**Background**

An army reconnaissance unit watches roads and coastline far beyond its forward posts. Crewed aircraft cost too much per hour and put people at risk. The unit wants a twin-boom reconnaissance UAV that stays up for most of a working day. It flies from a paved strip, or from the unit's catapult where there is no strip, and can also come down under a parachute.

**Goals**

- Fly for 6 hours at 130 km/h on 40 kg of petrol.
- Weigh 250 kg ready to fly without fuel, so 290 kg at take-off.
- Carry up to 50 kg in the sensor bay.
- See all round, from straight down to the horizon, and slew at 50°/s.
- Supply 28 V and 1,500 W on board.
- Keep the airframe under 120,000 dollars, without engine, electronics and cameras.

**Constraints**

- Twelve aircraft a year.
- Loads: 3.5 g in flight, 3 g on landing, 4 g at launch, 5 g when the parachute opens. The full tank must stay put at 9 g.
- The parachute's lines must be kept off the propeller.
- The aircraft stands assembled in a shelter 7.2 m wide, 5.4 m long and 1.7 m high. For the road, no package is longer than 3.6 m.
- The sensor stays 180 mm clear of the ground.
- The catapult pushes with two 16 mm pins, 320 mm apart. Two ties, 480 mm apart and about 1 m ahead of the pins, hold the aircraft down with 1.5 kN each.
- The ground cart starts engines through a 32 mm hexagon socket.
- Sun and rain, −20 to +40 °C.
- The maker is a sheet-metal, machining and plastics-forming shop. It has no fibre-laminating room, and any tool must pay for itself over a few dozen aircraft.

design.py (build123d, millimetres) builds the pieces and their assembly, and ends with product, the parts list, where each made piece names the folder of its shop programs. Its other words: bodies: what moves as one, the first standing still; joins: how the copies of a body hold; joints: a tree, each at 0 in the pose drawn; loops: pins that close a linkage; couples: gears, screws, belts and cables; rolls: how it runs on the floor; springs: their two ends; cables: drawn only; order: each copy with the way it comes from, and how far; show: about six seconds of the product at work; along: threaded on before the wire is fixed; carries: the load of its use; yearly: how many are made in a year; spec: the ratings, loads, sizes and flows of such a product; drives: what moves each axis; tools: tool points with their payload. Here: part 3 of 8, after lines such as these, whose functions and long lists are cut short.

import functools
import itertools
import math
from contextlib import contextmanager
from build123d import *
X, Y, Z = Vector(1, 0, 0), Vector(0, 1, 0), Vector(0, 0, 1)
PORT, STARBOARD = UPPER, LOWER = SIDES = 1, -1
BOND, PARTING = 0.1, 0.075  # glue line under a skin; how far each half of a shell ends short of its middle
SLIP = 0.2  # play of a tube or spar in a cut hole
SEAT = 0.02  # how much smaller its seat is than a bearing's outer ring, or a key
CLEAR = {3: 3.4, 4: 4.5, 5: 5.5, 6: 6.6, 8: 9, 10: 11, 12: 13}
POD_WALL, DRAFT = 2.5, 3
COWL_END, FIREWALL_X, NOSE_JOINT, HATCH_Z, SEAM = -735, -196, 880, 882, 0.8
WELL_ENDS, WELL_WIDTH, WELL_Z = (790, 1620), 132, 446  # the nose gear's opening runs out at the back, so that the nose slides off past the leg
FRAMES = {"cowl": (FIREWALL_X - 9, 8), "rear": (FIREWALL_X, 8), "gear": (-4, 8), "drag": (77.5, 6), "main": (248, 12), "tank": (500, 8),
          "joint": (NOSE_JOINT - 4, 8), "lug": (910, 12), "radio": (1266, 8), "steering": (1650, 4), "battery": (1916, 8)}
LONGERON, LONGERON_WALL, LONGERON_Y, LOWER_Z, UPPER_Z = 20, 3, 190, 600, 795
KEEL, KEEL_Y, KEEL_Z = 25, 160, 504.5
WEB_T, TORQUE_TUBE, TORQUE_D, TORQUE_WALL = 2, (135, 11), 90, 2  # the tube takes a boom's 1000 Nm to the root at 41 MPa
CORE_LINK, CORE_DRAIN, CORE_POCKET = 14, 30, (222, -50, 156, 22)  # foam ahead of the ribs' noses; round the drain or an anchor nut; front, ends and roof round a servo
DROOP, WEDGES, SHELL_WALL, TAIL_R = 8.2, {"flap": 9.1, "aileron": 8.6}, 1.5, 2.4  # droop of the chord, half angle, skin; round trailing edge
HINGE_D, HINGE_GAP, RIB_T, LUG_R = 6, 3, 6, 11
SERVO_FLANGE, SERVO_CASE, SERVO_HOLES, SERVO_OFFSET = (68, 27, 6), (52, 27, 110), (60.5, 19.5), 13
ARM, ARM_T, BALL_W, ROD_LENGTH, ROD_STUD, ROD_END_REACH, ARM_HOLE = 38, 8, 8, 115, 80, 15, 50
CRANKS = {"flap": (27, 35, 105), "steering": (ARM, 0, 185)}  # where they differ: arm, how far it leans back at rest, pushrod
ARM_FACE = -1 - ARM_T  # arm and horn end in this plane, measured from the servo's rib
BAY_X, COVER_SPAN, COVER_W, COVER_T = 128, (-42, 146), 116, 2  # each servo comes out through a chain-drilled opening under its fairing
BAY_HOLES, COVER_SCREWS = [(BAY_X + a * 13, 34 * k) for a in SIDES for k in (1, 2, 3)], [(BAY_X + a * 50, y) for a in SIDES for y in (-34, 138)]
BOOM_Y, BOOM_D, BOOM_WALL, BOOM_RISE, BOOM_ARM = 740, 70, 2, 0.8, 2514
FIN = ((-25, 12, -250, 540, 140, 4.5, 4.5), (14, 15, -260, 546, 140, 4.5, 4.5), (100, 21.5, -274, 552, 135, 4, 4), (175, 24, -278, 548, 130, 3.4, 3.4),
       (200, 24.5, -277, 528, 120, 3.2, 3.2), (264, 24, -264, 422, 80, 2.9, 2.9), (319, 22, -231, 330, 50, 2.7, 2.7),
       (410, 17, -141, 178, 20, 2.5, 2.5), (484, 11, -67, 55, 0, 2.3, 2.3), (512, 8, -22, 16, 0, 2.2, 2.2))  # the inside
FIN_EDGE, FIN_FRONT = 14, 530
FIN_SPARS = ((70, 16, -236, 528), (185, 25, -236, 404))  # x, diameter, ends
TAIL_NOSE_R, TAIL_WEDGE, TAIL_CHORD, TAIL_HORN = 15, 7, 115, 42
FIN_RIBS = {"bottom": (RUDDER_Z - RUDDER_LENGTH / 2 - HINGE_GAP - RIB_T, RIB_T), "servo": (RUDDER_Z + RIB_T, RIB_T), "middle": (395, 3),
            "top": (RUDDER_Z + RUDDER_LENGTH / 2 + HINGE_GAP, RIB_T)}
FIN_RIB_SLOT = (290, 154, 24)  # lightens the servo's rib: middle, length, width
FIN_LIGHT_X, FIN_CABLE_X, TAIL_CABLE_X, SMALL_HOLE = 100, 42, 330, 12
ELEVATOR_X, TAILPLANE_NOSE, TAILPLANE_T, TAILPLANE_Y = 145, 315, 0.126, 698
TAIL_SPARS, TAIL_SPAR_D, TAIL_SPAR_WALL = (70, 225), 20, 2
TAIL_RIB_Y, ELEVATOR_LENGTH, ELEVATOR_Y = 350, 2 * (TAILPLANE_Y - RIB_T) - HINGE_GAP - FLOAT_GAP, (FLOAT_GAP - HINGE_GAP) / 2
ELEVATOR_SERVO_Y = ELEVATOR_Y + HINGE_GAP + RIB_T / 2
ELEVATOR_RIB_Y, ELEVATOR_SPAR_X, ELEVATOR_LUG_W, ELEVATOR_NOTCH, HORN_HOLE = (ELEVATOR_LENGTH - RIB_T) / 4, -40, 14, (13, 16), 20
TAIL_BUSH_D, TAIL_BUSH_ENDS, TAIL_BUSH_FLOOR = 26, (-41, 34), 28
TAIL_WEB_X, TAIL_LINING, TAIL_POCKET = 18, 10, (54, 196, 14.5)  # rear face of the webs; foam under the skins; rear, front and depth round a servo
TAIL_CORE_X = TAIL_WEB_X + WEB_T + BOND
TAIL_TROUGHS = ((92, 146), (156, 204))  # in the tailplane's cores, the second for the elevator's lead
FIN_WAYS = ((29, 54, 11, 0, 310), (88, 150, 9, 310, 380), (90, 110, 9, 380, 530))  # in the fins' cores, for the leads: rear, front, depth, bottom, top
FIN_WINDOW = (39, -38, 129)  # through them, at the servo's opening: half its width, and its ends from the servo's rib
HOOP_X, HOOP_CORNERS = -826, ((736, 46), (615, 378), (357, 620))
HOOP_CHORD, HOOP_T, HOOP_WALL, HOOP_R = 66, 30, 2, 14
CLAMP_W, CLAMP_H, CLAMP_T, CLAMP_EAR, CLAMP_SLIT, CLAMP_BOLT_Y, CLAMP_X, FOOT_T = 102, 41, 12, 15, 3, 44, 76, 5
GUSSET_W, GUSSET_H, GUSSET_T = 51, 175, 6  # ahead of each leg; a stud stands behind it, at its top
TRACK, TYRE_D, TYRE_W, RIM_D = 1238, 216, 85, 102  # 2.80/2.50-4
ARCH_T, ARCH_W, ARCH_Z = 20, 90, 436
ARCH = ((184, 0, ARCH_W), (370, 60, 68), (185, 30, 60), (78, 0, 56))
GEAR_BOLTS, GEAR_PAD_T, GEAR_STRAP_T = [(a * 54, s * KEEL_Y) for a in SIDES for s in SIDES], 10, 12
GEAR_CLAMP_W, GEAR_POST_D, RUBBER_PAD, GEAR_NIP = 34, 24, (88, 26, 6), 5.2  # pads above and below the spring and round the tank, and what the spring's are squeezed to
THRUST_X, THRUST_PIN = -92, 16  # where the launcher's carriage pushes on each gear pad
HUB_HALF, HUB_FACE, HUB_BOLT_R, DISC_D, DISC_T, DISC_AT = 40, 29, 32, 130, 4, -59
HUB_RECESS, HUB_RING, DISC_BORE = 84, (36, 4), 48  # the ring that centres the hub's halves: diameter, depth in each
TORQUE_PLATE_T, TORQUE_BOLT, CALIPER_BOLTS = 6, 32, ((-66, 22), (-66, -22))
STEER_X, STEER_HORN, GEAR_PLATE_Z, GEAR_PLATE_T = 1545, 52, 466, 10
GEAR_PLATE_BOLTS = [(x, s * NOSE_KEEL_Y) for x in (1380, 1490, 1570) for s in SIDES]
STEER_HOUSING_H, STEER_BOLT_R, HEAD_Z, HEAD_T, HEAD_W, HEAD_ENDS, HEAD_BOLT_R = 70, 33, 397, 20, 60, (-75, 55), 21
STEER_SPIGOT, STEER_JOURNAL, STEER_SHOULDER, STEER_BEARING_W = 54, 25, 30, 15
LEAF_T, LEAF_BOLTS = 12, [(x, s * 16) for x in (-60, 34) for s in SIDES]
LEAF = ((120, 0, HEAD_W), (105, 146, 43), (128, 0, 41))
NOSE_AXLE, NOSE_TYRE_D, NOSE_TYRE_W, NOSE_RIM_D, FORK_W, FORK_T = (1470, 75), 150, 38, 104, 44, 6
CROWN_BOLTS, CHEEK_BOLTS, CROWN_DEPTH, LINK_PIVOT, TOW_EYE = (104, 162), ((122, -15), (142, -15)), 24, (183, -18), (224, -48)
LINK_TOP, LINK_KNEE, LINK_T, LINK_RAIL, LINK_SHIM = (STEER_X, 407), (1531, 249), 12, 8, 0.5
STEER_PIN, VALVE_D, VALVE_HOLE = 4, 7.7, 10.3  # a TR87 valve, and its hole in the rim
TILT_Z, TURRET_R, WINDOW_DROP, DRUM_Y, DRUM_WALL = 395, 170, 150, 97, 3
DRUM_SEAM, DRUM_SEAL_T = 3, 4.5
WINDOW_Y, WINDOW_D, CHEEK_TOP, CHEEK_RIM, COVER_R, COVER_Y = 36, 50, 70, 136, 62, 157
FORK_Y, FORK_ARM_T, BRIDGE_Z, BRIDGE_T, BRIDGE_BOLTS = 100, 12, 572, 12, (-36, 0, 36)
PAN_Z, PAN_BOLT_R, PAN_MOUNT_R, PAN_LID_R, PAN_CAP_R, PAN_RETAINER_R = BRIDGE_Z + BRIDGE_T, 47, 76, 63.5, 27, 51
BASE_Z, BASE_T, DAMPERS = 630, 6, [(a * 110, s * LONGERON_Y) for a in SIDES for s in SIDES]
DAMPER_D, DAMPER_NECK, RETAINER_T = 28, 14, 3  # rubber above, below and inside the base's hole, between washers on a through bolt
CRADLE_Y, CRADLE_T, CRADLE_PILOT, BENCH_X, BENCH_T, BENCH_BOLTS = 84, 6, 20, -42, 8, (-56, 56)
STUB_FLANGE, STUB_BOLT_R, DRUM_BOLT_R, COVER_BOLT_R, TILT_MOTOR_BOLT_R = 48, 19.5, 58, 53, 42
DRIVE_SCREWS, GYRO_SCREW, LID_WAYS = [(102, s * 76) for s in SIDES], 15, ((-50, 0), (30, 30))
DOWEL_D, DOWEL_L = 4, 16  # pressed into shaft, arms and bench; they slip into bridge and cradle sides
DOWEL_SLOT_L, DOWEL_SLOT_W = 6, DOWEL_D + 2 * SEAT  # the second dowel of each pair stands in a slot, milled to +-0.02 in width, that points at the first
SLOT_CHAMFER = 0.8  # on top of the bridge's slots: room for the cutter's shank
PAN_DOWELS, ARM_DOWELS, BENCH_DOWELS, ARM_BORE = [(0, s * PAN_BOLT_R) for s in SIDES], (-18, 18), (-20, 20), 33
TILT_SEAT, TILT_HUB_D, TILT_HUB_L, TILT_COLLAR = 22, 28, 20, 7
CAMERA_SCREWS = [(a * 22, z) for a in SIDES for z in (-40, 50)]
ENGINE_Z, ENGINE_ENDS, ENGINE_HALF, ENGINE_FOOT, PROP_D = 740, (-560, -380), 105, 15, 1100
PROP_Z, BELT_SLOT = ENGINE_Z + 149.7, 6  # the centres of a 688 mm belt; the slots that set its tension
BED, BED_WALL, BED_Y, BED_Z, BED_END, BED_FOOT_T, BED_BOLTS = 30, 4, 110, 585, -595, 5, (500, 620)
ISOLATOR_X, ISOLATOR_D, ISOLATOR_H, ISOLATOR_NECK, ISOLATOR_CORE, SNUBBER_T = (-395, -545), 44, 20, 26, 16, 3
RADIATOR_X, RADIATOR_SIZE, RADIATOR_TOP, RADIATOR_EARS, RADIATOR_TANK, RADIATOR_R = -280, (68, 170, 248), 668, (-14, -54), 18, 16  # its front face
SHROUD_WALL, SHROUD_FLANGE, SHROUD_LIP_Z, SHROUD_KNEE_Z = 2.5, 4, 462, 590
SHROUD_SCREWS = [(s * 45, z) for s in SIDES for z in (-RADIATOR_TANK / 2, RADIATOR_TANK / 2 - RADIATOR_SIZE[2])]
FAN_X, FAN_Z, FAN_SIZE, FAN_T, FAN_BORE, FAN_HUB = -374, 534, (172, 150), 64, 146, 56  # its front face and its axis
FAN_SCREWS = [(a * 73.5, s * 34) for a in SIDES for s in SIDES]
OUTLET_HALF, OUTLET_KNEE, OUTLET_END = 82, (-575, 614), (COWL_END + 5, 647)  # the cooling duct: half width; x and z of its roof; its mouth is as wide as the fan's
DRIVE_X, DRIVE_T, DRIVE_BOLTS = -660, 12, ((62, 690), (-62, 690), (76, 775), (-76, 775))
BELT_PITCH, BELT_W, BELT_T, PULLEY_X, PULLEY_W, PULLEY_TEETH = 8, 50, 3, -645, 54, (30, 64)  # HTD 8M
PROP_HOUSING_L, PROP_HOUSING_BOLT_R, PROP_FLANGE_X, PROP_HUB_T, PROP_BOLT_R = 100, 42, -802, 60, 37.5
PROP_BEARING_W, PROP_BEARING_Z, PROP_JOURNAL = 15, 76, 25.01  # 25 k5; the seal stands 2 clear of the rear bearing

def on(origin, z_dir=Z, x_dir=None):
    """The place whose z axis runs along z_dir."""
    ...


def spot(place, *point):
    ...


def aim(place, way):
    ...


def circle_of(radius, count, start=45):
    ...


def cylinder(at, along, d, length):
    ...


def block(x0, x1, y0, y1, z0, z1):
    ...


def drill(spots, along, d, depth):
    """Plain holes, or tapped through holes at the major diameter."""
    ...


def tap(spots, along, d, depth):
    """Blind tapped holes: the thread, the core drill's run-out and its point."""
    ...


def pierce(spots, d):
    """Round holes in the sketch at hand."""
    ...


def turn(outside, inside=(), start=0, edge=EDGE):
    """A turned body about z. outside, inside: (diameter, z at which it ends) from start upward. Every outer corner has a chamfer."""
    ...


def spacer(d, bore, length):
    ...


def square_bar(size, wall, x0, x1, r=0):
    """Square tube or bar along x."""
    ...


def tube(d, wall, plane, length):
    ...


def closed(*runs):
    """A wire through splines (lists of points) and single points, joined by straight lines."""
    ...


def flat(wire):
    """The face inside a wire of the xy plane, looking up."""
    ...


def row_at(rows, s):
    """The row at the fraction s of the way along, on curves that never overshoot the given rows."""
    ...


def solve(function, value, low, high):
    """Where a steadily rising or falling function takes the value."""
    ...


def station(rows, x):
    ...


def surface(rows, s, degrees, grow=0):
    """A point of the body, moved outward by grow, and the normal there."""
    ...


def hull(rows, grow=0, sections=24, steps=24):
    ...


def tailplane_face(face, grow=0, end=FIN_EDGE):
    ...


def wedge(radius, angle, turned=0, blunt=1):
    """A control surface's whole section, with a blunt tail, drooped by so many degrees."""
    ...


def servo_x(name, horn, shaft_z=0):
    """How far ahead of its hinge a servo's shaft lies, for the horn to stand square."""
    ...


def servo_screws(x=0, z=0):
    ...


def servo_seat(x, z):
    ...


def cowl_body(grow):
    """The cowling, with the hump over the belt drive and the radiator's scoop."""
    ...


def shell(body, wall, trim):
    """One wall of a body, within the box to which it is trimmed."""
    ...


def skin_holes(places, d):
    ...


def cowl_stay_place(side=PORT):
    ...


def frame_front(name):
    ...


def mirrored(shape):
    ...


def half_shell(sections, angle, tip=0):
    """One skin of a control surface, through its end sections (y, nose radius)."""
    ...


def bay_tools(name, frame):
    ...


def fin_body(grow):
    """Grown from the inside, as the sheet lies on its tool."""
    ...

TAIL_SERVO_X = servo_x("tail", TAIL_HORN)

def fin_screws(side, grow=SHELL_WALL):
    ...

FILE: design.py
def fin_skin(hand, inner):
    """hand: the side of the fin that it lies on."""
    with BuildPart() as part:
        add(shell(fin_body, SHELL_WALL, block(FIN_EDGE, FIN_FRONT, PARTING, 60, -400, 600)))
        drill([(ELEVATOR_X + x, 20, 0) for x in TAIL_SPARS], Y, TAIL_BUSH_D + 2 if inner else 14, 30)
        if inner:
            drill([(TAIL_CABLE_X, 20, 0)], Y, SMALL_HOLE, 30)
            drill([(TAIL_SERVO_X, 5, FIN_RIBS["servo"][0] + ARM_FACE + ARM_T / 2)], Y, ARM_HOLE, 30)
            add(bay_tools("rudder", on((0, 0, FIN_RIBS["servo"][0]), -Y, X)), mode=Mode.SUBTRACT)
        else:
            drill([(x, 5, 530) for x in (FIN_LIGHT_X, FIN_CABLE_X)[:1 + (hand < 0)]], Z, 6, 35)
            skin_holes(fin_screws(PORT), CLEAR[3])
        if hand < 0:
            mirror(about=Plane.XZ, mode=Mode.REPLACE)
    return part.part


def fin_half(x, z, grow=0):
    """Half the fin's thickness at x and z, measured from the inside."""
    s = station(FIN, x)
    return surface(FIN, s, solve(lambda a: surface(FIN, s, a, grow)[0].Z, z, 0, 180), grow)[0].Y


def fin_rib_ends(name):
    """The level at which it fits the skins, its rear and its front. A rib that stands in the core ends at the web, and short of the leading edge."""
    z, t = FIN_RIBS[name]
    level = z + t * (z > 0)
    front = solve(lambda x: fin_half(x, level), 6, 150, 500)
    front = min(front, solve(lambda x: row_at(FIN, station(FIN, x))[3 if z > 0 else 2] * math.copysign(1, z), abs(level) + 8, 176, 500))
    return (level, TAIL_WEB_X, front) if name in ("bottom", "top") else (level, TAIL_CORE_X, front - CORE_LINK)


def fin_rib(name):
    (z, t), (level, rear, front) = FIN_RIBS[name], fin_rib_ends(name)
    edge = [(x, fin_half(x, level) - BOND) for x in (rear + (front - rear) * k / 12 for k in range(13))]
    with BuildPart() as part:
        with BuildSketch():
            add(flat(closed(edge, [(x, -y) for x, y in edge[::-1]])))
            if name in ("bottom", "top"):
                SlotCenterPoint((FIN_EDGE, 0), (0, 0), 2 * LUG_R - 4)
                pierce([(0, 0)], HINGE_D + 0.1)
            pierce([(FIN_SPARS[0][0], 0)], FIN_SPARS[0][1] + SLIP)
            if name != "top":
                pierce([(FIN_SPARS[1][0], 0)], FIN_SPARS[1][1] + SLIP)
            if name == "servo":
                servo_seat(TAIL_SERVO_X, 0)
                with Locations((FIN_RIB_SLOT[0], 0)):
                    SlotOverall(*FIN_RIB_SLOT[1:], mode=Mode.SUBTRACT)
            if name != "bottom":
                pierce([(FIN_CABLE_X if name == "servo" else FIN_LIGHT_X, 0)], SMALL_HOLE)
        extrude(amount=t / 2, both=True)
        if name == "top":
            drill([(0, 0, 0)], -X, 4, LUG_R)
        if name == "servo":
            for place in fin_screws(PORT, -BOND) + fin_screws(STARBOARD, -BOND):
                tap([place.position - Z * (z + t / 2)], aim(place, -Z), 3, 7.5)
    return part.part


def fin_spar(k):
    _, d, z0, z1 = FIN_SPARS[k]
    with BuildPart() as part:
        tube(d, 1.5, Plane.XY, z1 - z0)
    return part.part


FIN_BAY = sum(FIN_RIBS["bottom"]) + BOND, FIN_RIBS["top"][0] - BOND


def make_fin_web():
    """Bonded to both skins ahead of the rudder, it holds their rear edges and closes the fin's box."""
    edge = [(fin_half(TAIL_WEB_X, z) - BOND, z) for z in (FIN_BAY[0] + (FIN_BAY[1] - FIN_BAY[0]) * k / 24 for k in range(25))]
    with BuildPart() as part:
        with BuildSketch(Plane.YZ):
            add(flat(closed(edge, [(-y, z) for y, z in edge[::-1]])))
        extrude(amount=WEB_T)
    return part.part


@functools.cache
def fin_core():
    """Half a fin's core, poured on the open skin under a lid, like the wing's; both fins take the same two lids.

    On it the skin wrinkles at 0.8 % of strain, and over the servo's window at 0.25 %, against 0.2 % in the sun.
    """
    (rear, front, depth), (_, below, above, _), (half, bottom, top), servo = TAIL_POCKET, CORE_POCKET, FIN_WINDOW, FIN_RIBS["servo"][0]
    with BuildPart() as part:
        add(hull(FIN, -BOND, 40, 48) & block(TAIL_CORE_X, FIN[-2][0], BOND / 2, 60, *FIN_BAY))
        add(block(FIN_WAYS[0][0], FIN_FRONT, 0, 60, -BOOM_D / 2 - 5, BOOM_D / 2 + 5), mode=Mode.SUBTRACT)
        add([block(0, fin_rib_ends(name)[2] + BOND, 0, 60, FIN_RIBS[name][0] - BOND, sum(FIN_RIBS[name]) + BOND) for name in ("servo", "middle")], mode=Mode.SUBTRACT)
        for x, d, z0, z1 in FIN_SPARS:
            drill([(x, 0, z0)], Z, d + SLIP, z1 - z0 + 1)
        add([block(x0, x1, 0, y, z0, z1) for x0, x1, y, z0, z1 in FIN_WAYS], mode=Mode.SUBTRACT)
        add(block(rear, front, 0, depth, servo + below, servo + above), mode=Mode.SUBTRACT)
        add(block(BAY_X - half, BAY_X + half, 0, 60, servo + bottom, servo + top), mode=Mode.SUBTRACT)
        drill([(x, 0, servo + z) for x, z in COVER_SCREWS], Y, CORE_DRAIN, 60)
    return part.part


def make_left_fin_core():
    return fin_core()


def make_right_fin_core():
    return mirrored(fin_core())


def tail_sections(length):
    return [(a * (length / 2 - BOND), TAIL_NOSE_R) for a in (-1, 1)]


def tail_skin(length, holed, lugs=()):
    """Half a rudder or elevator; the horn passes through the hole, and a hinge lug through each notch."""
    with BuildPart() as part:
        add(half_shell(tail_sections(length), TAIL_WEDGE))
        split(bisect_by=Plane.YZ.offset(-TAIL_CHORD))
        if holed:
            drill([(0, 0, 2)], Z, HORN_HOLE, 20)
        for y in lugs:
            drill([(ELEVATOR_NOTCH[0], -y if holed else y, -1)], Z, ELEVATOR_NOTCH[1], 20)
    return part.part


def tail_end_rib(horn):
    with BuildPart() as part:
        with BuildSketch(Plane.XZ):
            add(wedge(TAIL_NOSE_R - SHELL_WALL - BOND, TAIL_WEDGE))
            if horn:
                Polygon((-8, 0), (-7, -TAIL_HORN), (7, -TAIL_HORN), (3.5, -22), (3.5, 0), align=None)
                with Locations((0, -TAIL_HORN)):
                    Circle(7.5)
                pierce([(0, -TAIL_HORN)], 4)
            pierce([(0, 0)], HINGE_D + 2)
        extrude(amount=RIB_T / 2, both=True)
    return part.part


def make_elevator_spar():
    """One in each bay between the elevator's ribs."""
    a = math.radians(TAIL_WEDGE)
    half = (TAIL_NOSE_R - SHELL_WALL - BOND + (ELEVATOR_SPAR_X - WEB_T / 2) * math.sin(a)) / math.cos(a)
    with BuildPart() as part:
        with BuildSketch(Plane.YZ):
            Rectangle(ELEVATOR_RIB_Y - RIB_T - 2 * BOND, round(2 * half, 1))
        extrude(amount=WEB_T / 2, both=True)
    return part.part

def make_rudder_tip():
    """Carries the rudder's outline on to that of the fin, behind the hinge lug."""
    with BuildPart() as part:
        with BuildSketch():
            add(wedge(TAIL_NOSE_R, TAIL_WEDGE))
        extrude(amount=30)
        with BuildSketch(Plane.XZ):
            Polygon((20, 0), (20, 31), (-125, 31), (-125, 8), (-LUG_R - 3, 30), (-LUG_R - 3, 0), align=None)
        extrude(amount=20, both=True, mode=Mode.SUBTRACT)
    return part.part


def tailplane_skin(holed):
    with BuildPart() as part:
        with BuildSketch(Plane.XZ):
            add(flat(closed(tailplane_face(UPPER), tailplane_face(UPPER, -SHELL_WALL)[::-1])))
        extrude(amount=TAILPLANE_Y, both=True)
        split(bisect_by=Plane.XY.offset(PARTING))
        if holed:
            drill([(TAIL_SERVO_X, -(ELEVATOR_SERVO_Y + ARM_FACE + ARM_T / 2), 5)], Z, ARM_HOLE, 30)
            add(bay_tools("elevator", Rot(180, 0, 0) * Pos(0, ELEVATOR_SERVO_Y, 0)), mode=Mode.SUBTRACT)
    return part.part


TAIL_BAY, TAIL_RIB_NOSE = TAILPLANE_Y - RIB_T - BOND, TAILPLANE_NOSE - CORE_LINK
TAIL_CORE_RIBS = ((-TAIL_RIB_Y, 3), (ELEVATOR_SERVO_Y + RIB_T / 2, RIB_T), (TAIL_RIB_Y, 3))  # middle, thickness


def make_tailplane_web():
    """Slides over the ribs' lugs, and is bonded to both skins ahead of the elevator."""
    with BuildPart() as part:
        with BuildSketch(Plane.YZ):
            Rectangle(2 * TAIL_BAY, 2 * round(tailplane_face(UPPER, -SHELL_WALL - BOND, TAIL_WEB_X)[-1][1], 1))
            for y, t in TAIL_CORE_RIBS:
                with Locations((y, 0)):
                    Rectangle(t + 2 * SLIP, ELEVATOR_LUG_W + 2 * SLIP, mode=Mode.SUBTRACT)
        extrude(amount=WEB_T)
    return part.part


def tailplane_core(face):
    """Half the tailplane's core, poured on the open skin under a lid, like the wing's and to the same end as the fins'."""
    (rear, front, depth), (_, inboard, outboard, _) = TAIL_POCKET, CORE_POCKET

    def floor(x):
        return x, tailplane_face(face, -SHELL_WALL - TAIL_LINING, x)[-1][1]
    with BuildPart() as part:
        with BuildSketch(Plane.XZ):
            add(flat(closed(tailplane_face(face, -SHELL_WALL - BOND, TAIL_CORE_X), (TAIL_CORE_X, 0))))
            pierce([(x, 0) for x in TAIL_SPARS], TAIL_SPAR_D + SLIP)
            for x0, x1 in TAIL_TROUGHS:
                add(flat(closed((x0, 0), floor(x0 + 1), floor(x1 - 1), (x1, 0))), mode=Mode.SUBTRACT)
        extrude(amount=TAIL_BAY, both=True)
        split(bisect_by=Plane((0, 0, face * BOND / 2), z_dir=face * Z))
        add([block(0, TAIL_RIB_NOSE + BOND, y - t / 2 - BOND, y + t / 2 + BOND, -60, 60) for y, t in TAIL_CORE_RIBS], mode=Mode.SUBTRACT)
        add(block(rear, front, ELEVATOR_SERVO_Y + inboard, ELEVATOR_SERVO_Y + outboard, -60, depth), mode=Mode.SUBTRACT)
    return part.part


def make_upper_tailplane_core():
    return tailplane_core(UPPER)


def make_lower_tailplane_core():
    return tailplane_core(LOWER)


def tailplane_rib(kind):
    upper, lower = (tailplane_face(face, -SHELL_WALL - BOND, TAIL_WEB_X if kind == "end" else TAIL_CORE_X) for face in (UPPER, LOWER))
    with BuildPart() as part:
        with BuildSketch(Plane.XZ):
            add(flat(closed(upper[::-1] + lower[1:])))
            if kind != "end":
                with Locations((TAIL_RIB_NOSE, 0)):
                    Rectangle(50, 100, align=(Align.MIN, Align.CENTER), mode=Mode.SUBTRACT)
            pierce([(x, 0) for x in TAIL_SPARS], TAIL_SPAR_D + SLIP)
            pierce([(TAIL_CABLE_X - ELEVATOR_X, 0)], SMALL_HOLE)
            SlotCenterPoint((FIN_EDGE, 0), (0, 0), 2 * LUG_R - 4 if kind == "end" else ELEVATOR_LUG_W)
            pierce([(0, 0)], HINGE_D + 0.1)
            if kind == "servo":
                servo_seat(TAIL_SERVO_X, 0)
            else:
                pierce([(TAIL_SERVO_X + 10, 0)], 30)
        extrude(amount=(3 if kind == "plain" else RIB_T) / 2, both=True)
        if kind == "end":
            drill([(0, 0, 0)], -X, 4, LUG_R)
    return part.part


TAIL_SPAR_LENGTH = 2 * (BOOM_Y + TAIL_BUSH_FLOOR)


def make_tail_spar():
    with BuildPart() as part:
        tube(TAIL_SPAR_D, TAIL_SPAR_WALL, Plane.XY.offset(-TAIL_SPAR_LENGTH / 2), TAIL_SPAR_LENGTH)
    return part.part


def make_spar_plug():
    with BuildPart() as part:
        turn([(TAIL_SPAR_D - 2 * TAIL_SPAR_WALL - 0.1, 24)], [(6, 24)])
    return part.part


# ======================================================================== Propeller guard

HOOP_PATH = [Vector(0, y, z) for y, z in HOOP_CORNERS] + [Vector(0, -HOOP_CORNERS[-1][0], HOOP_CORNERS[-1][1])]


def hoop_run(k):
    """Place, length and the two mitres of leg (0), shoulder (1) and top bar (2)."""
    ways = [b - a for a, b in zip(HOOP_PATH, HOOP_PATH[1:])]
    slant = [math.degrees(math.atan2(-w.Y, w.Z)) for w in ways]
    turns = [2 * slant[0], slant[1] - slant[0], slant[2] - slant[1], slant[2] - slant[1]]
    return on(HOOP_PATH[k], ways[k], X), round(ways[k].length, 2), round(turns[k] / 2, 2), round(turns[k + 1] / 2, 2)


def hoop_tube(k):
    _, length, start, end = hoop_run(k)
    with BuildPart() as part:
        with BuildSketch(Plane.XY.offset(-30)):
            RectangleRounded(HOOP_CHORD, HOOP_T, HOOP_R)
            RectangleRounded(HOOP_CHORD - 2 * HOOP_WALL, HOOP_T - 2 * HOOP_WALL, HOOP_R - HOOP_WALL, mode=Mode.SUBTRACT)
        extrude(amount=length + 60)
        split(bisect_by=Plane(Rot(-start, 0, 0)))
        split(bisect_by=Plane(Pos(0, 0, length) * Rot(end, 0, 0)), keep=Keep.BOTTOM)
    return part.part


CLAMP_BOLTS = [(a * CLAMP_X, s * CLAMP_BOLT_Y) for a in SIDES for s in SIDES]


def make_hoop_foot():
    with BuildPart() as part:
        with BuildSketch():
            RectangleRounded(2 * CLAMP_X + 18, CLAMP_W, 8)
            pierce(CLAMP_BOLTS, CLEAR[6])
            pierce([(0, 0)], 8)  # vents the welded tube
        extrude(amount=FOOT_T)
    return part.part


def make_guard_gusset():
    """In its leg's frame; it leans with the leg, and stands on the foot by one edge."""
    x, z = HOOP_CHORD / 2, round(GUSSET_T / 2 * math.tan(math.radians(hoop_run(0)[2])), 2)
    with BuildPart() as part:
        with BuildSketch(Plane.XZ):
            Polygon((x, z), (x + GUSSET_W, z), (x + GUSSET_W, z + 5), (x + 2, GUSSET_H), (x, GUSSET_H), align=None)
        extrude(amount=GUSSET_T / 2, both=True)
    return part.part


def make_guard_stud():
    return spacer(12, CLEAR[5], 12)


def make_boom_clamp():
    """A slit collar; the outboard screw of the guard's foot draws it shut, by up to 0.9 mm on the diameter."""
    with BuildPart() as part:
        with BuildSketch(Plane.YZ):
            with Locations((0, (CLAMP_H - CLAMP_EAR) / 2)):
                RectangleRounded(CLAMP_W, CLAMP_H + CLAMP_EAR, 2)
            Circle(CLAMP_H - 0.5)
            pierce([(0, 0)], BOOM_D + 0.4)
            Rectangle(CLAMP_W, CLAMP_SLIT, align=(Align.MIN, Align.CENTER), mode=Mode.SUBTRACT)
        extrude(amount=CLAMP_T / 2, both=True)
        drill([(0, CLAMP_BOLT_Y, 0)], Z, CLEAR[6], CLAMP_H)
        drill([(0, CLAMP_BOLT_Y, 0)], -Z, 6, CLAMP_EAR)
        tap([(0, -CLAMP_BOLT_Y, CLAMP_H)], -Z, 6, 17)
    return part.part


# ======================================================================== Landing gear

def spring_path(stretches, width):
    """Each stretch as stations (run, distance along x, height, angle, width), starting level at the origin and curving down."""
    run = x = z = angle = 0
    path = []
    for size, sweep, end_width in stretches:
        length, stations = size * math.radians(sweep) or size, []
        for f in ([k / 8 for k in range(9)] if sweep else (0, 1)):
            a0, a = math.radians(angle), math.radians(angle + f * sweep)
            dx, dz = (size * (math.sin(a) - math.sin(a0)), size * (math.cos(a) - math.cos(a0))) if sweep else (f * size * math.cos(a), -f * size * math.sin(a))
            stations.append((run + f * length, x + dx, z + dz, angle + f * sweep, width + f * (end_width - width)))
        path.append(stations)
        run, x, z, angle, width = stations[-1]
    return path


def leaf_spring(stretches, width, t):
    for stations in spring_path(stretches, width):
        loft([Pos(x, 0, z) * Rot(0, 90 + angle, 0) * Face.make_rect(t, w) for _, x, z, angle, w in stations])


LEG_Y = round(spring_path(ARCH, ARCH_W)[-1][-1][1], 2)
AXLE_Z, LEG_FACE = TYRE_D / 2, LEG_Y + ARCH_T / 2 - TRACK / 2  # the leg's outer face, from the wheel's middle


def make_main_spring():
    """Its length runs along x here."""
    with BuildPart() as part:
        leaf_spring(ARCH, ARCH_W, ARCH_T)
        drill([(LEG_Y - 15, 0, AXLE_Z - ARCH_Z)], X, 16, 30)
        drill([(LEG_Y - 15, 0, AXLE_Z + TORQUE_BOLT - ARCH_Z)], X, CLEAR[6], 30)
        mirror(about=Plane.YZ)
    return part.part


def gear_clamp(t, forked=False):
    """Between rubber, the spring turns its 3.7 degrees with 55 Nm a clamp. The pad's forked tail takes the launcher's thrust."""
    with BuildPart() as part:
        with BuildSketch():
            SlotOverall(2 * GEAR_BOLTS[0][0] + GEAR_CLAMP_W, GEAR_CLAMP_W)
            if forked:
                RectangleRounded(THRUST_PIN - THRUST_X, GEAR_CLAMP_W, 3, align=(Align.MAX, Align.CENTER))
                SlotCenterPoint((THRUST_X - THRUST_PIN, 0), (THRUST_X, 0), THRUST_PIN + 0.5, mode=Mode.SUBTRACT)
            pierce([(x, 0) for x, y in GEAR_BOLTS if y > 0], CLEAR[10])
        extrude(amount=t)
    return part.part


GEAR_POST_H = KEEL_Z - KEEL / 2 - ARCH_Z - ARCH_T / 2 - GEAR_NIP - GEAR_PAD_T


def make_gear_post():
    return spacer(GEAR_POST_D, CLEAR[10], GEAR_POST_H)


def make_gear_sleeve():
    """Sets the rubber's squeeze, and holds the spring fore and aft."""
    return spacer(2 * GEAR_BOLTS[0][0] - ARCH_W - 2 * SLIP, CLEAR[10], ARCH_T + 2 * GEAR_NIP)


def make_main_axle():
    """z runs outboard from the wheel's middle; both ends are threaded."""
    seat = LEG_FACE + TORQUE_PLATE_T
    with BuildPart() as part:
        turn([(12, LEG_FACE - ARCH_T - 2.5), (9.5, LEG_FACE - ARCH_T + 1), (15.97, seat), (40, seat + 6), (22, -HUB_FACE), (16.98, HUB_FACE - 1),
              (9.5, HUB_FACE + 2.5), (12, HUB_FACE + 19)], start=LEG_FACE - ARCH_T - 19)
    return part.part


def make_hub_half():
    """Split rim for a 4 inch tyre; the seat takes a 6003 bearing. The valve passes between the halves, and comes out by a lightening hole."""
    with BuildPart() as part:
        turn([(RIM_D, HUB_HALF - 4), (RIM_D + 14, HUB_HALF)], [HUB_RING, (30, HUB_FACE - 10), (35 - SEAT, HUB_FACE), (HUB_RECESS, HUB_HALF)], edge=0.8)
        drill([(x, y, 0) for x, y in circle_of(HUB_BOLT_R, 3, 90)], Z, CLEAR[6], HUB_HALF)
        drill([(x, y, 0) for x, y in circle_of(HUB_BOLT_R - 1, 3, 30)], Z, 18, HUB_HALF)
        drill([(0, -RIM_D / 2, 0)], Y, VALVE_HOLE, RIM_D / 2 - HUB_BOLT_R)
    return part.part


def make_hub_ring():
    """Brings the two bearing seats into line."""
    return spacer(HUB_RING[0] - 0.03, 30, 2 * HUB_RING[1] - SLIP)


def make_disc_carrier():
    """Centred in the hub's recess; its spigot centres the disc."""
    length = -HUB_FACE - DISC_AT - DISC_T
    with BuildPart() as part:
        turn([(DISC_BORE - SLIP, 0), (78, length - 8), (HUB_RECESS - 0.1, length)], [(42, 4), (52, length)], start=1 - DISC_T)
        drill([(x, y, 0) for x, y in circle_of(HUB_BOLT_R, 3, 90)], Z, CLEAR[6], length)
    return part.part


def make_brake_disc():
    with BuildPart() as part:
        with BuildSketch():
            Circle(DISC_D / 2)
            pierce([(0, 0)], DISC_BORE)
            pierce(circle_of(HUB_BOLT_R, 3, 90), CLEAR[6])
            pierce(circle_of(DISC_D / 2 - 10, 12, 0), 6)
        extrude(amount=DISC_T)
    return part.part


def make_torque_plate():
    with BuildPart() as part:
        with BuildSketch():
            with Locations((0, 0)):
                Circle(24)
            with Locations((0, TORQUE_BOLT), *CALIPER_BOLTS):
                Circle(10)
            make_hull()
            pierce([(0, 0)], 16.2)
            pierce([(0, TORQUE_BOLT), *CALIPER_BOLTS], CLEAR[6])
        extrude(amount=TORQUE_PLATE_T / 2, both=True)
    return part.part


def make_main_bearing_spacer():
    return spacer(22, 17.2, 2 * HUB_FACE - 20)


STEER_REACH = servo_x("steering", STEER_HORN)
STEER_SERVO_X = STEER_X - STEER_REACH
STEER_PLUG = Vector(STEER_SERVO_X + SERVO_OFFSET + 7, 0, GEAR_PLATE_Z - SERVO_FLANGE[2] + SERVO_CASE[2])


def make_gear_plate():
    """Closes the well, and carries the steering head and its servo."""
    with BuildPart() as part:
        with BuildSketch():
            front = WELL_ENDS[1] - WELL_WIDTH / 2
            with Locations((front, 0)):
                Circle(WELL_WIDTH / 2 - 6)
                Rectangle(front - frame_front("radio") - 8, WELL_WIDTH - 12, align=(Align.MAX, Align.CENTER))
            with Locations((STEER_SERVO_X + SERVO_OFFSET, 0)):
                RectangleRounded(SERVO_CASE[0] + 1, SERVO_CASE[1] + 1, 1.2, mode=Mode.SUBTRACT)
            pierce(servo_screws(STEER_SERVO_X), 4)
            pierce(GEAR_PLATE_BOLTS, CLEAR[6])
            pierce([(STEER_X, 0)], STEER_SPIGOT + SLIP)
            pierce([(STEER_X + x, y) for x, y in circle_of(STEER_BOLT_R, 4)], 5)
            pierce([(1445, 0)], 50)
        extrude(amount=GEAR_PLATE_T)
    return part.part


def make_steering_housing():
    """Two 32005 tapered roller bearings, back to back against shoulders. A landing's spin-up puts 10 kN on each; they are rated 32."""
    with BuildPart() as part:
        turn([(STEER_SPIGOT, 0), (78, 7), (56, STEER_HOUSING_H)], [(47 - SEAT, STEER_BEARING_W), (41, STEER_HOUSING_H - STEER_BEARING_W), (47 - SEAT, STEER_HOUSING_H)], start=-5)
        drill([(x, y, 0) for x, y in circle_of(STEER_BOLT_R, 4)], Z, CLEAR[5], 7)
    return part.part


HOUSING_Z = GEAR_PLATE_Z + GEAR_PLATE_T
STEER_LINK_Z = GEAR_PLATE_Z - SERVO_FLANGE[2] - RIB_T + ARM_FACE  # the underside of both steering arms


def make_steering_spindle():
    """z is the height above the ground. Spin-up bends it with 380 MPa at the lower bearing."""
    top = HOUSING_Z + STEER_HOUSING_H
    with BuildPart() as part:
        turn([(HEAD_W - 2, HEAD_Z + HEAD_T + 8), (34, STEER_LINK_Z), (STEER_SHOULDER - SEAT, HOUSING_Z), (STEER_JOURNAL - SEAT, top - 1),
              (9.5, top + 2.5), (12, top + 19)], start=HEAD_Z + HEAD_T)
        drill([(x, y, HEAD_Z + HEAD_T) for x, y in circle_of(HEAD_BOLT_R, 4)], Z, 6, 8)
        drill([(-20, 0, STEER_LINK_Z + ARM_T / 2)], X, STEER_PIN - SEAT, 40)
    return part.part


def make_steering_spacer():
    """Faced to the length that preloads the bearings."""
    return spacer(31, STEER_JOURNAL + SLIP, STEER_HOUSING_H - 2 * STEER_BEARING_W)


def make_steering_arm():
    with BuildPart() as part:
        with BuildSketch():
            Circle(21)
            with Locations((0, -STEER_HORN)):
                Circle(7)
            make_hull()
            pierce([(0, 0)], STEER_SHOULDER)
            pierce([(0, -STEER_HORN)], 4)
        extrude(amount=ARM_T)
        drill([(-24, 0, ARM_T / 2)], X, STEER_PIN - SEAT, 48)
    return part.part


STEERING_ROD = CRANKS["steering"][2] - 2 * ROD_END_REACH


def make_steering_rod():
    """Plain between its threads: it buckles at 760 N, and the servo stalls at 530."""
    with BuildPart() as part:
        tube(4, 0, Plane.XY.offset(-STEERING_ROD), STEERING_ROD)
    return part.part


def make_steering_head():
    with BuildPart() as part:
        with BuildSketch():
            with Locations((sum(HEAD_ENDS) / 2, 0)):
                RectangleRounded(HEAD_ENDS[1] - HEAD_ENDS[0], HEAD_W, 6)
            pierce(circle_of(HEAD_BOLT_R, 4), CLEAR[6])
            pierce(LEAF_BOLTS, 8)
        extrude(amount=HEAD_T)
        drill([(x, y, 0) for x, y in circle_of(HEAD_BOLT_R, 4)], Z, 11, 8)
        drill([(0, -HEAD_W / 2, LINK_TOP[1] - HEAD_Z)], Y, 6.1, HEAD_W)
    return part.part


LEAF_START = Pos(STEER_X + HEAD_ENDS[0], 0, HEAD_Z - LEAF_T / 2)
LEAF_END = spring_path(LEAF, HEAD_W)[-1][-1]
FORK = Pos(NOSE_AXLE[0], 0, NOSE_AXLE[1]) * Rot(0, LEAF_END[3] - 180, 0)  # x runs from the axle up the spring's lower end
CROWN_TOP = round(spot(FORK.inverse() * LEAF_START, LEAF_END[1], 0, LEAF_END[2]).Z - LEAF_T / 2, 2)


def make_nose_spring():
    """The bowed leg, hardened and tempered to 42 HRC. A landing with spin-up bends it with 530 MPa at the front bolts; it yields at 1150."""
    with BuildPart() as part:
        leaf_spring(LEAF, HEAD_W, LEAF_T)
        drill([(x - HEAD_ENDS[0], y, -10) for x, y in LEAF_BOLTS], Z, CLEAR[8], 20)
        add([LEAF_START.inverse() * FORK * cylinder((x, 0, CROWN_TOP - 2), Z, CLEAR[8], LEAF_T + 4) for x in CROWN_BOLTS], mode=Mode.SUBTRACT)
    return part.part


def make_fork_crown():
    """Its nose is the towing eye."""
    with BuildPart() as part:
        with BuildSketch(Plane.XZ):
            Polygon((90, CROWN_TOP), (90, CROWN_TOP - CROWN_DEPTH), (LINK_PIVOT[0] + 4, CROWN_TOP - CROWN_DEPTH - 3), (TOW_EYE[0] - 8, TOW_EYE[1] - 8),
                    (TOW_EYE[0] + 8, TOW_EYE[1] + 8), (LINK_PIVOT[0] + 12, CROWN_TOP), align=None)
            with Locations(TOW_EYE):
                Circle(17)
            fillet([v for v in vertices() if v.Y < CROWN_TOP - 1 and v.X > 100], 7)
            pierce([TOW_EYE], 14)
            pierce(CHEEK_BOLTS, CLEAR[6])
            pierce([LINK_PIVOT], 6.1)
        extrude(amount=FORK_W / 2, both=True)
        drill([(x, 0, CROWN_TOP) for x in CROWN_BOLTS], -Z, 8, CROWN_DEPTH + 4)
    return part.part


def make_fork_cheek():
    with BuildPart() as part:
        with BuildSketch(Plane.XZ):
            Circle(14)
            with Locations((86, -4)):
                Circle(22)
            with Locations(CHEEK_BOLTS[1]):
                Circle(12)
            make_hull()
            pierce([(0, 0), *CHEEK_BOLTS], CLEAR[6])
        extrude(amount=FORK_T / 2, both=True)
    return part.part


def torque_link(length, inside, rail, rungs):
    """A ladder along x, with a cross hole near each end of its rails."""
    with BuildPart() as part:
        with BuildSketch():
            with Locations(*[(length / 2, s * (inside + rail) / 2) for s in SIDES]):
                Rectangle(length + 16, rail)
            with Locations(*[(x, 0) for x in rungs]):
                Rectangle(9, inside + 1)
        extrude(amount=LINK_T / 2, both=True)
        drill([(x, -50, 0) for x in (0, length)], Y, 6.1, 100)
    return part.part


TOP_PIN, KNEE_PIN = (Vector(x, 0, z) for x, z in (LINK_TOP, LINK_KNEE))
FOOT_PIN = spot(FORK, LINK_PIVOT[0], 0, LINK_PIVOT[1])
UPPER_LINK, LOWER_LINK = (round((p - KNEE_PIN).length, 2) for p in (TOP_PIN, FOOT_PIN))


def make_nose_hub():
    """Two 6003 bearings, as in the main wheels, each against a shoulder."""
    half, face = NOSE_TYRE_W / 2 - 2, NOSE_BEARING_FACE
    with BuildPart() as part:
        turn([(NOSE_RIM_D, half)], [(88, -face), (35 - SEAT, 10 - face), (30, face - 10), (35 - SEAT, face), (88, half)], start=-half)
        drill([(x, y, -half) for x, y in circle_of(32, 5, 90)], Z, 22, 2 * half)
    return part.part


def make_nose_axle():
    with BuildPart() as part:
        turn([(16.98, FORK_W / 2 - 0.1)], [(6, FORK_W / 2 - 0.1)], start=0.1 - FORK_W / 2)
    return part.part


NOSE_BEARING_FACE = (FORK_W / 2 + 20) / 3  # three like spacers and two bearings fill the fork


def make_nose_wheel_spacer():
    return spacer(22, 17.2, FORK_W / 2 - NOSE_BEARING_FACE)


# ======================================================================== Turret

def make_turret_base():
    with BuildPart() as part:
        with BuildSketch():
            RectangleRounded(254, 2 * LONGERON_Y + DAMPER_D + 8, 12)
            with Locations(*[(0, s * 175) for s in SIDES]):
                RectangleRounded(170, 130, 30, mode=Mode.SUBTRACT)
            pierce([(0, 0)], 138.4)
            pierce(circle_of(PAN_MOUNT_R, 4), CLEAR[5])
            pierce(DAMPERS, DAMPER_NECK + 0.1)
            pierce(DRIVE_SCREWS, 4)
        extrude(amount=BASE_T)
    return part.part


def make_pan_housing():
    """From below: a lip, the seat of the crossed roller bearing, which takes the tilting moment without play, room for its retainer, the seat of the stator. z = 0 is the bridge's top."""
    with BuildPart() as part:
        turn([(138, BASE_Z - PAN_Z - 8), (166, BASE_Z - PAN_Z), (138, 80)], [(84, 14), (90 - SEAT, 24), (112, 32), (118, 80)], start=10)
        drill([(x, y, BASE_Z - PAN_Z - 8) for x, y in circle_of(PAN_MOUNT_R, 4)], Z, 5, 8)
        tap([(x, y, 80) for x, y in circle_of(PAN_LID_R, 4, 0)], -Z, 4, 10)
        drill([(x, y, 10) for x, y in circle_of(PAN_RETAINER_R, 4)], Z, 3, 14)
    return part.part


def make_bearing_retainer():
    with BuildPart() as part:
        with BuildSketch():
            Circle(55.5)
            pierce([(0, 0)], 85)
            pierce(circle_of(PAN_RETAINER_R, 4), CLEAR[3])
        extrude(amount=3)
    return part.part


def make_pan_shaft():
    with BuildPart() as part:
        turn([(108, 8), (75, 14), (69.98, 56.5)], [(40, 56.5)])
        drill([(x, y, 0) for x, y in circle_of(PAN_BOLT_R, 4)], Z, 5, 8)
        drill([(*at, 0) for at in PAN_DOWELS], Z, DOWEL_D - SEAT, 8)
        tap([(x, y, 56.5) for x, y in circle_of(PAN_CAP_R, 4)], -Z, 4, 16)
    return part.part


def make_pan_spacer():
    return spacer(75, 70.2, 8)


def make_pan_cap():
    """Clamps rotor and bearing on the shaft, and carries the encoder's ring."""
    with BuildPart() as part:
        turn([(80, 5), (65.9, 10)], [(12.2, 10)])
        drill([(x, y, 0) for x, y in circle_of(PAN_CAP_R, 4)], Z, CLEAR[4], 10)
    return part.part


def make_pan_lid():
    with BuildPart() as part:
        with BuildSketch():
            Circle(69)
            pierce([(0, 0)], 22.4)
            pierce(circle_of(PAN_LID_R, 4, 0), CLEAR[4])
            pierce(circle_of(17.5, 3, 0), 3)
            pierce([(44, s * 9) for s in SIDES], CLEAR[3])
            pierce(LID_WAYS, SMALL_HOLE)
        extrude(amount=3)
    return part.part


FORK_MIDDLE = FORK_Y + FORK_ARM_T / 2
BRIDGE_PAIRS = [PAN_DOWELS, *([(x, s * FORK_MIDDLE) for x in ARM_DOWELS] for s in SIDES)]
CRADLE_PAIRS = [[(BENCH_X - BENCH_T / 2, y) for y in BENCH_DOWELS]]


def dowel_slot(first, second):
    """The place of a pair's slot; its x axis lies on the line through both dowels."""
    return on((*second, 0), Z, Vector(second) - Vector(first))


def dowel_seats(pairs):
    """In the sketch at hand, for each pair of dowels: a hole that locates the piece, and a slot that only keeps it from turning."""
    pierce([first for first, _ in pairs], DOWEL_D + SEAT)
    with Locations(*[dowel_slot(*pair) for pair in pairs]):
        SlotOverall(DOWEL_SLOT_L, DOWEL_SLOT_W, mode=Mode.SUBTRACT)


def make_fork_bridge(blank=False):
    with BuildPart() as part:
        with BuildSketch():
            RectangleRounded(100, 2 * (FORK_Y + FORK_ARM_T), 4)
            pierce([(0, 0)], 40)
            pierce([(0, s * 78) for s in SIDES], 26)
            pierce(circle_of(PAN_BOLT_R, 4), CLEAR[5])
            pierce([(x, s * FORK_MIDDLE) for x in BRIDGE_BOLTS for s in SIDES], CLEAR[5])
            if not blank:
                dowel_seats(BRIDGE_PAIRS)
        extrude(amount=BRIDGE_T)
        if not blank:
            slots = [wire for wire in faces().sort_by(Axis.Z)[-1].inner_wires() if len(wire.edges()) > 1]
            chamfer([edge for wire in slots for edge in wire.edges()], SLOT_CHAMFER)
    return part.part


def make_fork_arm():
    """The tilt axis is z; the 6805 bearing goes in from the drum's side, at z = 0."""
    top = BRIDGE_Z - TILT_Z
    with BuildPart() as part:
        with BuildSketch():
            Circle(COVER_R - 2)
            with Locations((0, top / 2)):
                Rectangle(100, top)
            fillet([v for v in vertices() if 0 < v.Y < top - 1], 12)
            with Locations((0, 116)):
                RectangleRounded(60, 76, 12, mode=Mode.SUBTRACT)
            pierce([(0, 0)], ARM_BORE)
            pierce(circle_of(TILT_MOTOR_BOLT_R, 4, 0) + circle_of(COVER_BOLT_R, 4), 4)
        extrude(amount=FORK_ARM_T)
        drill([(0, 0, 0)], Z, 37 - SEAT, 7)
        tap([(x, top, FORK_ARM_T / 2) for x in BRIDGE_BOLTS], -Y, 5, 14)
        drill([(x, top, FORK_ARM_T / 2) for x in ARM_DOWELS], -Y, DOWEL_D - SEAT, 30)
    return part.part


def make_tilt_shaft():
    """z is the distance from the turret's middle."""
    face, end = CRADLE_Y + CRADLE_T, FORK_Y + 16 + TILT_HUB_L + TILT_COLLAR
    with BuildPart() as part:
        turn([(CRADLE_PILOT - 0.03, face), (STUB_FLANGE, face + 5), (28.5, FORK_Y), (24.98, FORK_Y + 16), (TILT_SEAT - 0.03, end)], [(13, end)], start=face - 4)
        drill([(x, y, face) for x, y in circle_of(STUB_BOLT_R, 4)], Z, CLEAR[4], 5)
    return part.part


def make_tilt_hub():
    """Carries the rotor or the encoder's ring. With its set screw undone it draws off, and then the arm and the drum's half do."""
    length = TILT_HUB_L + TILT_COLLAR
    with BuildPart() as part:
        turn([(TILT_HUB_D - 0.05, TILT_HUB_L), (TILT_SEAT + 12, length)], [(TILT_SEAT, length)], edge=0.3)
        drill([(0, 0, length - TILT_COLLAR / 2)], X, 4, TILT_SEAT)
    return part.part


def make_tilt_motor_housing():
    """Its spigot centres it in the arm's bore."""
    with BuildPart() as part:
        turn([(ARM_BORE - 0.03, 0), (93, 5), (75, 24)], [(27, 2), (64, 4), (70, 24)], start=-3)
        drill([(x, y, 0) for x, y in circle_of(TILT_MOTOR_BOLT_R, 4, 0)], Z, CLEAR[4], 5)
    return part.part


def make_cradle_side(blank=False):
    with BuildPart() as part:
        with BuildSketch():
            RectangleRounded(128, 128, 8)
            pierce(circle_of(STUB_BOLT_R, 4) + circle_of(DRUM_BOLT_R, 4, 45), 4)
            pierce([(BENCH_X - BENCH_T / 2, y) for y in BENCH_BOLTS], CLEAR[4])
            if not blank:
                pierce([(0, 0)], CRADLE_PILOT)
                dowel_seats(CRADLE_PAIRS)
        extrude(amount=CRADLE_T / 2, both=True)
    return part.part


def make_optical_bench():
    with BuildPart() as part:
        with BuildSketch(Plane.YZ):
            RectangleRounded(2 * CRADLE_Y, 190, 8)
            pierce([(s * WINDOW_Y + y, z) for s in SIDES for y, z in CAMERA_SCREWS], CLEAR[4])
            pierce([(s * GYRO_SCREW, 4) for s in SIDES], 3)
            pierce([(s * (CRADLE_Y - 16), z) for s in SIDES for z in BENCH_DOWELS], 12)
        extrude(amount=-BENCH_T)
        for s in SIDES:
            tap([(-BENCH_T / 2, s * CRADLE_Y, z) for z in BENCH_BOLTS], -s * Y, 4, 10)
            drill([(-BENCH_T / 2, s * CRADLE_Y, z) for z in BENCH_DOWELS], -s * Y, DOWEL_D - SEAT, 16)
    return part.part


WINDOW_FLAT = Pos(0, 0, -WINDOW_DROP) * Rot(DRAFT, 0, 0)  # z points into the drum


def drum_body(grow):
    """A slice of the ball, with the flat that holds the windows; its centre lies past the parting, for draft."""
    with BuildPart() as part:
        add(Solid.make_sphere(TURRET_R - 0.5 + grow, Plane.XZ.offset(8)))
        split(bisect_by=Plane((0, DRUM_Y + grow, 0), z_dir=-Y))
        split(bisect_by=Plane(WINDOW_FLAT).offset(-grow))
        fillet([edge for face in part.faces().filter_by(GeomType.PLANE) for edge in face.edges()], 6 + grow)
    return part.part


def drum_half(side):
    with BuildPart() as part:
        add(shell(drum_body, DRUM_WALL, block(-200, 200, DRUM_SEAM / 2, 200, -200, 200)))
        drill([(x, CRADLE_Y, z) for x, z in circle_of(DRUM_BOLT_R, 4)], Y, CLEAR[4], 20)
        drill([(0, CRADLE_Y, 0)], Y, STUB_FLANGE + 2, 20)
        skin_holes([WINDOW_FLAT * Pos(0, WINDOW_Y, 0)], WINDOW_D)
        if side == STARBOARD:
            mirror(about=Plane.XZ, mode=Mode.REPLACE)
    return part.part


def make_drum_spacer():
    return spacer(10, 5.5, DRUM_Y - DRUM_WALL - CRADLE_Y - CRADLE_T - BOND / 2)


def cheek_body(grow):
    with BuildPart() as part:
        with BuildSketch():
            with BuildLine():
                RadiusArc((0, -TURRET_R - grow), (TURRET_R + grow, 0), -TURRET_R - grow)
                Polyline((TURRET_R + grow, 0), (TURRET_R + grow, CHEEK_TOP), (0, CHEEK_TOP), (0, -TURRET_R - grow))
            make_face()
        revolve(axis=Axis.Y)
        add(block(-200, 200, -200, 200, FORK_Y, 200), mode=Mode.INTERSECT)
    return part.part


def make_turret_cheek():
    """The tilt axis is z, and y points up."""
    face = FORK_Y + FORK_ARM_T
    with BuildPart() as part:
        add(cheek_body(0))
        add(cheek_body(-2.5), mode=Mode.SUBTRACT)
        with BuildSketch():
            with Locations((0, CHEEK_RIM)):
                SlotOverall(4 * CHEEK_RIM, 2 * CHEEK_RIM, rotation=90)
        extrude(amount=TURRET_R + 1, mode=Mode.INTERSECT)
        add(cylinder((0, 0, COVER_Y - 10), Z, 2 * COVER_R + 7, 30) & cheek_body(-1))
        add([cylinder((x, y, face), Z, 12, COVER_Y - face - 2) for x, y in circle_of(COVER_BOLT_R, 4)])
        drill([(0, 0, COVER_Y - 1)], Z, 2 * COVER_R + 1, 20)
        drill([(0, 0, face)], Z, 90, 60)
        drill([(x, y, face) for x, y in circle_of(COVER_BOLT_R, 4)], Z, CLEAR[4], 60)
    return part.part


def make_side_cover():
    with BuildPart() as part:
        with BuildSketch(Plane.XZ):
            with BuildLine():
                Polyline((0, 13), (0, 0), (COVER_R, 0), (COVER_R, 6))
                RadiusArc((COVER_R, 6), (0, 13), -278)
            make_face()
        revolve(axis=Axis.Z)
        drill([(0, 0, 0)], Z, 84, 6)
        drill([(x, y, 0) for x, y in circle_of(COVER_BOLT_R, 4)], Z, CLEAR[4], 15)
        drill([(x, y, 3) for x, y in circle_of(COVER_BOLT_R, 4)], Z, 8, 15)
    return part.part


# ======================================================================== Power plant

BED_ROOT = FRAMES["cowl"][0] - BED_FOOT_T


def make_bed_foot():
    with BuildPart() as part:
        with BuildSketch(Plane.YZ):
            with Locations((0, sum(BED_BOLTS) / 2)):
                RectangleRounded(44, BED_BOLTS[1] - BED_BOLTS[0] + 26, 8)
            pierce([(0, z) for z in BED_BOLTS], CLEAR[8])
        extrude(amount=BED_FOOT_T)
    return part.part

def make_bed_tube():
    with BuildPart() as part:
        square_bar(BED, BED_WALL, BED_END, BED_ROOT, 2 * BED_WALL)
        drill([(x, 0, BED / 2) for x in ISOLATOR_X], -Z, CLEAR[10], BED)
        drill([(RADIATOR_X + x, 0, BED / 2) for x in RADIATOR_EARS], -Z, 4, BED_WALL)
        drill([(BED_END + 10, BED / 2, 0)], -Y, CLEAR[5], BED)
    return part.part


def make_snubbing_washer():
    """Wider than the hole in the engine's foot, it keeps the engine on its bed even if the rubber burns away. Two more seat the mount and its nut on the tube."""
    return ring(ISOLATOR_D + 2, CLEAR[10], SNUBBER_T)


def make_bed_gusset():
    with BuildPart() as part:
        with BuildSketch(Plane.XZ):
            Polygon((0, 0), (-160, 0), (-160, -8), (0, -54), align=None)
        extrude(amount=2, both=True)
    return part.part


def cowl_stay(side):
    """Holds the cowling's tail, from the end of the engine bed."""
    place, face = cowl_stay_place(), BED_Y + BED / 2
    seat = spot(place, 0, 0, -POD_WALL - 0.1)
    with BuildPart() as part:
        add(block(BED_END - 2, BED_END + 22, face, face + 5, BED_Z - 12, BED_Z + 12))
        loft([Plane.XZ.offset(-face - 2) * Pos(BED_END + 10, BED_Z + 16) * Face.make_rect(24, 10), place * Pos(0, 0, -POD_WALL - 13) * Face.make_rect(14, 14)])
        add(cylinder(seat, aim(place, -Z), 18, 14))
        drill([seat], aim(place, -Z), 5, 11)
        drill([(BED_END + 10, face, BED_Z)], Y, CLEAR[5], 5)
        if side == STARBOARD:
            mirror(about=Plane.XZ, mode=Mode.REPLACE)
    return part.part


RADIATOR_BACK, CORE_TOP, CORE_BOTTOM = RADIATOR_X - RADIATOR_SIZE[0], RADIATOR_TOP - RADIATOR_TANK, RADIATOR_TOP - RADIATOR_SIZE[2] + RADIATOR_TANK
CORE_HALF, FAN_TOP = RADIATOR_SIZE[1] / 2 - 5, FAN_Z + FAN_SIZE[1] / 2 + 3


def duct_side(half, *corners, mode=Mode.ADD):
    """An outline (x, z), so far to both sides of the centre plane."""
    with BuildSketch(Plane.XZ) as outline:
        Polygon(*corners, align=None)
    extrude(outline.sketch, half, both=True, mode=mode)


def trim_to_cowling():
    """The cowling is the floor of a duct, whose walls end 1 short of it."""
    outside = block(COWL_END, FIREWALL_X, 0, 110, 290, 680) - cowl_body(-POD_WALL - 1)
    for half in (outside, outside.mirror(Plane.XZ)):
        add(half, mode=Mode.SUBTRACT)


def make_radiator_shroud():
    """Spreads the scoop's air over the radiator's face; what passes on either side of it airs the engine bay. The origin is the aircraft's."""
    face, frame, wall, half = RADIATOR_X + SHROUD_FLANGE, FRAMES["cowl"][0] - 0.5, SHROUD_WALL, RADIATOR_SIZE[1] / 2
    with BuildPart() as part:
        duct_side(half, (RADIATOR_X, 300), (frame, 300), (frame, SHROUD_KNEE_Z), (face, CORE_TOP + wall + 1), (face, RADIATOR_TOP), (RADIATOR_X, RADIATOR_TOP))
        duct_side(half - wall, (face, 300), (frame, 300), (frame, SHROUD_LIP_Z), (frame - wall, SHROUD_LIP_Z), (frame - wall, SHROUD_KNEE_Z - 1), (face, CORE_TOP), mode=Mode.SUBTRACT)
        add(block(RADIATOR_X, face, -CORE_HALF, CORE_HALF, CORE_BOTTOM, CORE_TOP), mode=Mode.SUBTRACT)
        drill([(RADIATOR_X, y, RADIATOR_TOP + z) for y, z in SHROUD_SCREWS], X, CLEAR[4], SHROUD_FLANGE)
        trim_to_cowling()
    return part.part


def fan_seat(x):
    drill([(x, 0, FAN_Z)], -X, FAN_BORE, SHROUD_FLANGE)
    drill([(x, y, FAN_Z + z) for y, z in FAN_SCREWS], -X, CLEAR[4], SHROUD_FLANGE)


def make_fan_plenum():
    """Covers the radiator's back, so that the fan draws through all of the core. Its shoulder passes under the engine's front foot."""
    face, seat, wall, half, floor = RADIATOR_BACK - SHROUD_FLANGE, FAN_X + SHROUD_FLANGE, SHROUD_WALL, RADIATOR_SIZE[1] / 2, 2 * FAN_Z - FAN_TOP
    with BuildPart() as part:
        with BuildSketch(Plane.YZ.offset(face)):
            with Locations((0, RADIATOR_TOP - RADIATOR_SIZE[2] / 2)):
                RectangleRounded(*RADIATOR_SIZE[1:], RADIATOR_R)
        extrude(amount=SHROUD_FLANGE)
        duct_side(half, (face, CORE_BOTTOM - wall), (face, CORE_TOP + wall), (face - 3, CORE_TOP + wall), (face - 14, FAN_TOP + 5), (FAN_X, FAN_TOP), (FAN_X, floor - 4), (face - 3, CORE_BOTTOM - wall))
        duct_side(CORE_HALF, (RADIATOR_BACK, CORE_BOTTOM), (RADIATOR_BACK, CORE_TOP), (face - 1, CORE_TOP), (face - 12, FAN_TOP + 3), (seat, FAN_TOP - 1), (seat, floor - 4), (face - 2, CORE_BOTTOM),
                  mode=Mode.SUBTRACT)
        fan_seat(seat)
        drill([(face, y, RADIATOR_TOP + z) for y, z in SHROUD_SCREWS], X, CLEAR[4], SHROUD_FLANGE)
    return part.part


def make_cooling_duct():
    """Leads the hot air under the engine to the cowling's open tail, where the propeller draws on it; none of it enters the bay."""
    start, wall = FAN_X - FAN_T, SHROUD_WALL
    roof = [(start, FAN_TOP), OUTLET_KNEE, OUTLET_END]
    with BuildPart() as part:
        duct_side(OUTLET_HALF, (start, 300), *roof, (OUTLET_END[0], 300))
        duct_side(OUTLET_HALF - wall, (start - SHROUD_FLANGE, 300), *[(min(x, start - SHROUD_FLANGE), z - wall) for x, z in roof], (OUTLET_END[0], 300), mode=Mode.SUBTRACT)
        fan_seat(start)
        trim_to_cowling()
    return part.part


def make_drive_plate():
    """Slides on its four screws to tension the belt; their friction holds 10 kN against the belt's 1.8."""
    with BuildPart() as part:
        with BuildSketch(Plane.YZ):
            with Locations((0, PROP_Z)):
                Circle(54)
            with Locations(*DRIVE_BOLTS):
                Circle(17)
            make_hull()
            with Locations(*DRIVE_BOLTS):
                SlotCenterToCenter(BELT_SLOT, CLEAR[8] - 0.4, rotation=90, mode=Mode.SUBTRACT)
            pierce([(0, PROP_Z)], 46)
            pierce([(0, ENGINE_Z + 12)], 92)
            pierce([(y, PROP_Z + z) for z, y in circle_of(PROP_HOUSING_BOLT_R, 6, 0)], 6)
        extrude(amount=-DRIVE_T)
    return part.part


def make_drive_post():
    return spacer(22, CLEAR[8], ENGINE_ENDS[0] - DRIVE_X)


def make_propeller_housing():
    """Two 6205 bearings and a lip seal; z runs aft."""
    length = PROP_HOUSING_L
    with BuildPart() as part:
        turn([(100, 10), (66, length)], [(52 - SEAT, PROP_BEARING_W), (45, PROP_BEARING_Z), (52 - SEAT, length)])
        drill([(x, y, 0) for x, y in circle_of(PROP_HOUSING_BOLT_R, 6, 0)], Z, CLEAR[6], 10)
    return part.part


PROP_ORIGIN = DRIVE_X - DRIVE_T  # the housing's front face
FLANGE_AT, PULLEY_AT = PROP_ORIGIN - PROP_FLANGE_X, PROP_ORIGIN - PULLEY_X
DRIVE_SHAFT_D, KEY, KEY_SEAT, KEYWAY_TO = 25, (8, 7, 40), 8.5, 15.8  # DIN 6885
KEY_AT, SHAFT_STUD = PULLEY_AT - PULLEY_W / 2, 21  # a lock nut holds each pulley
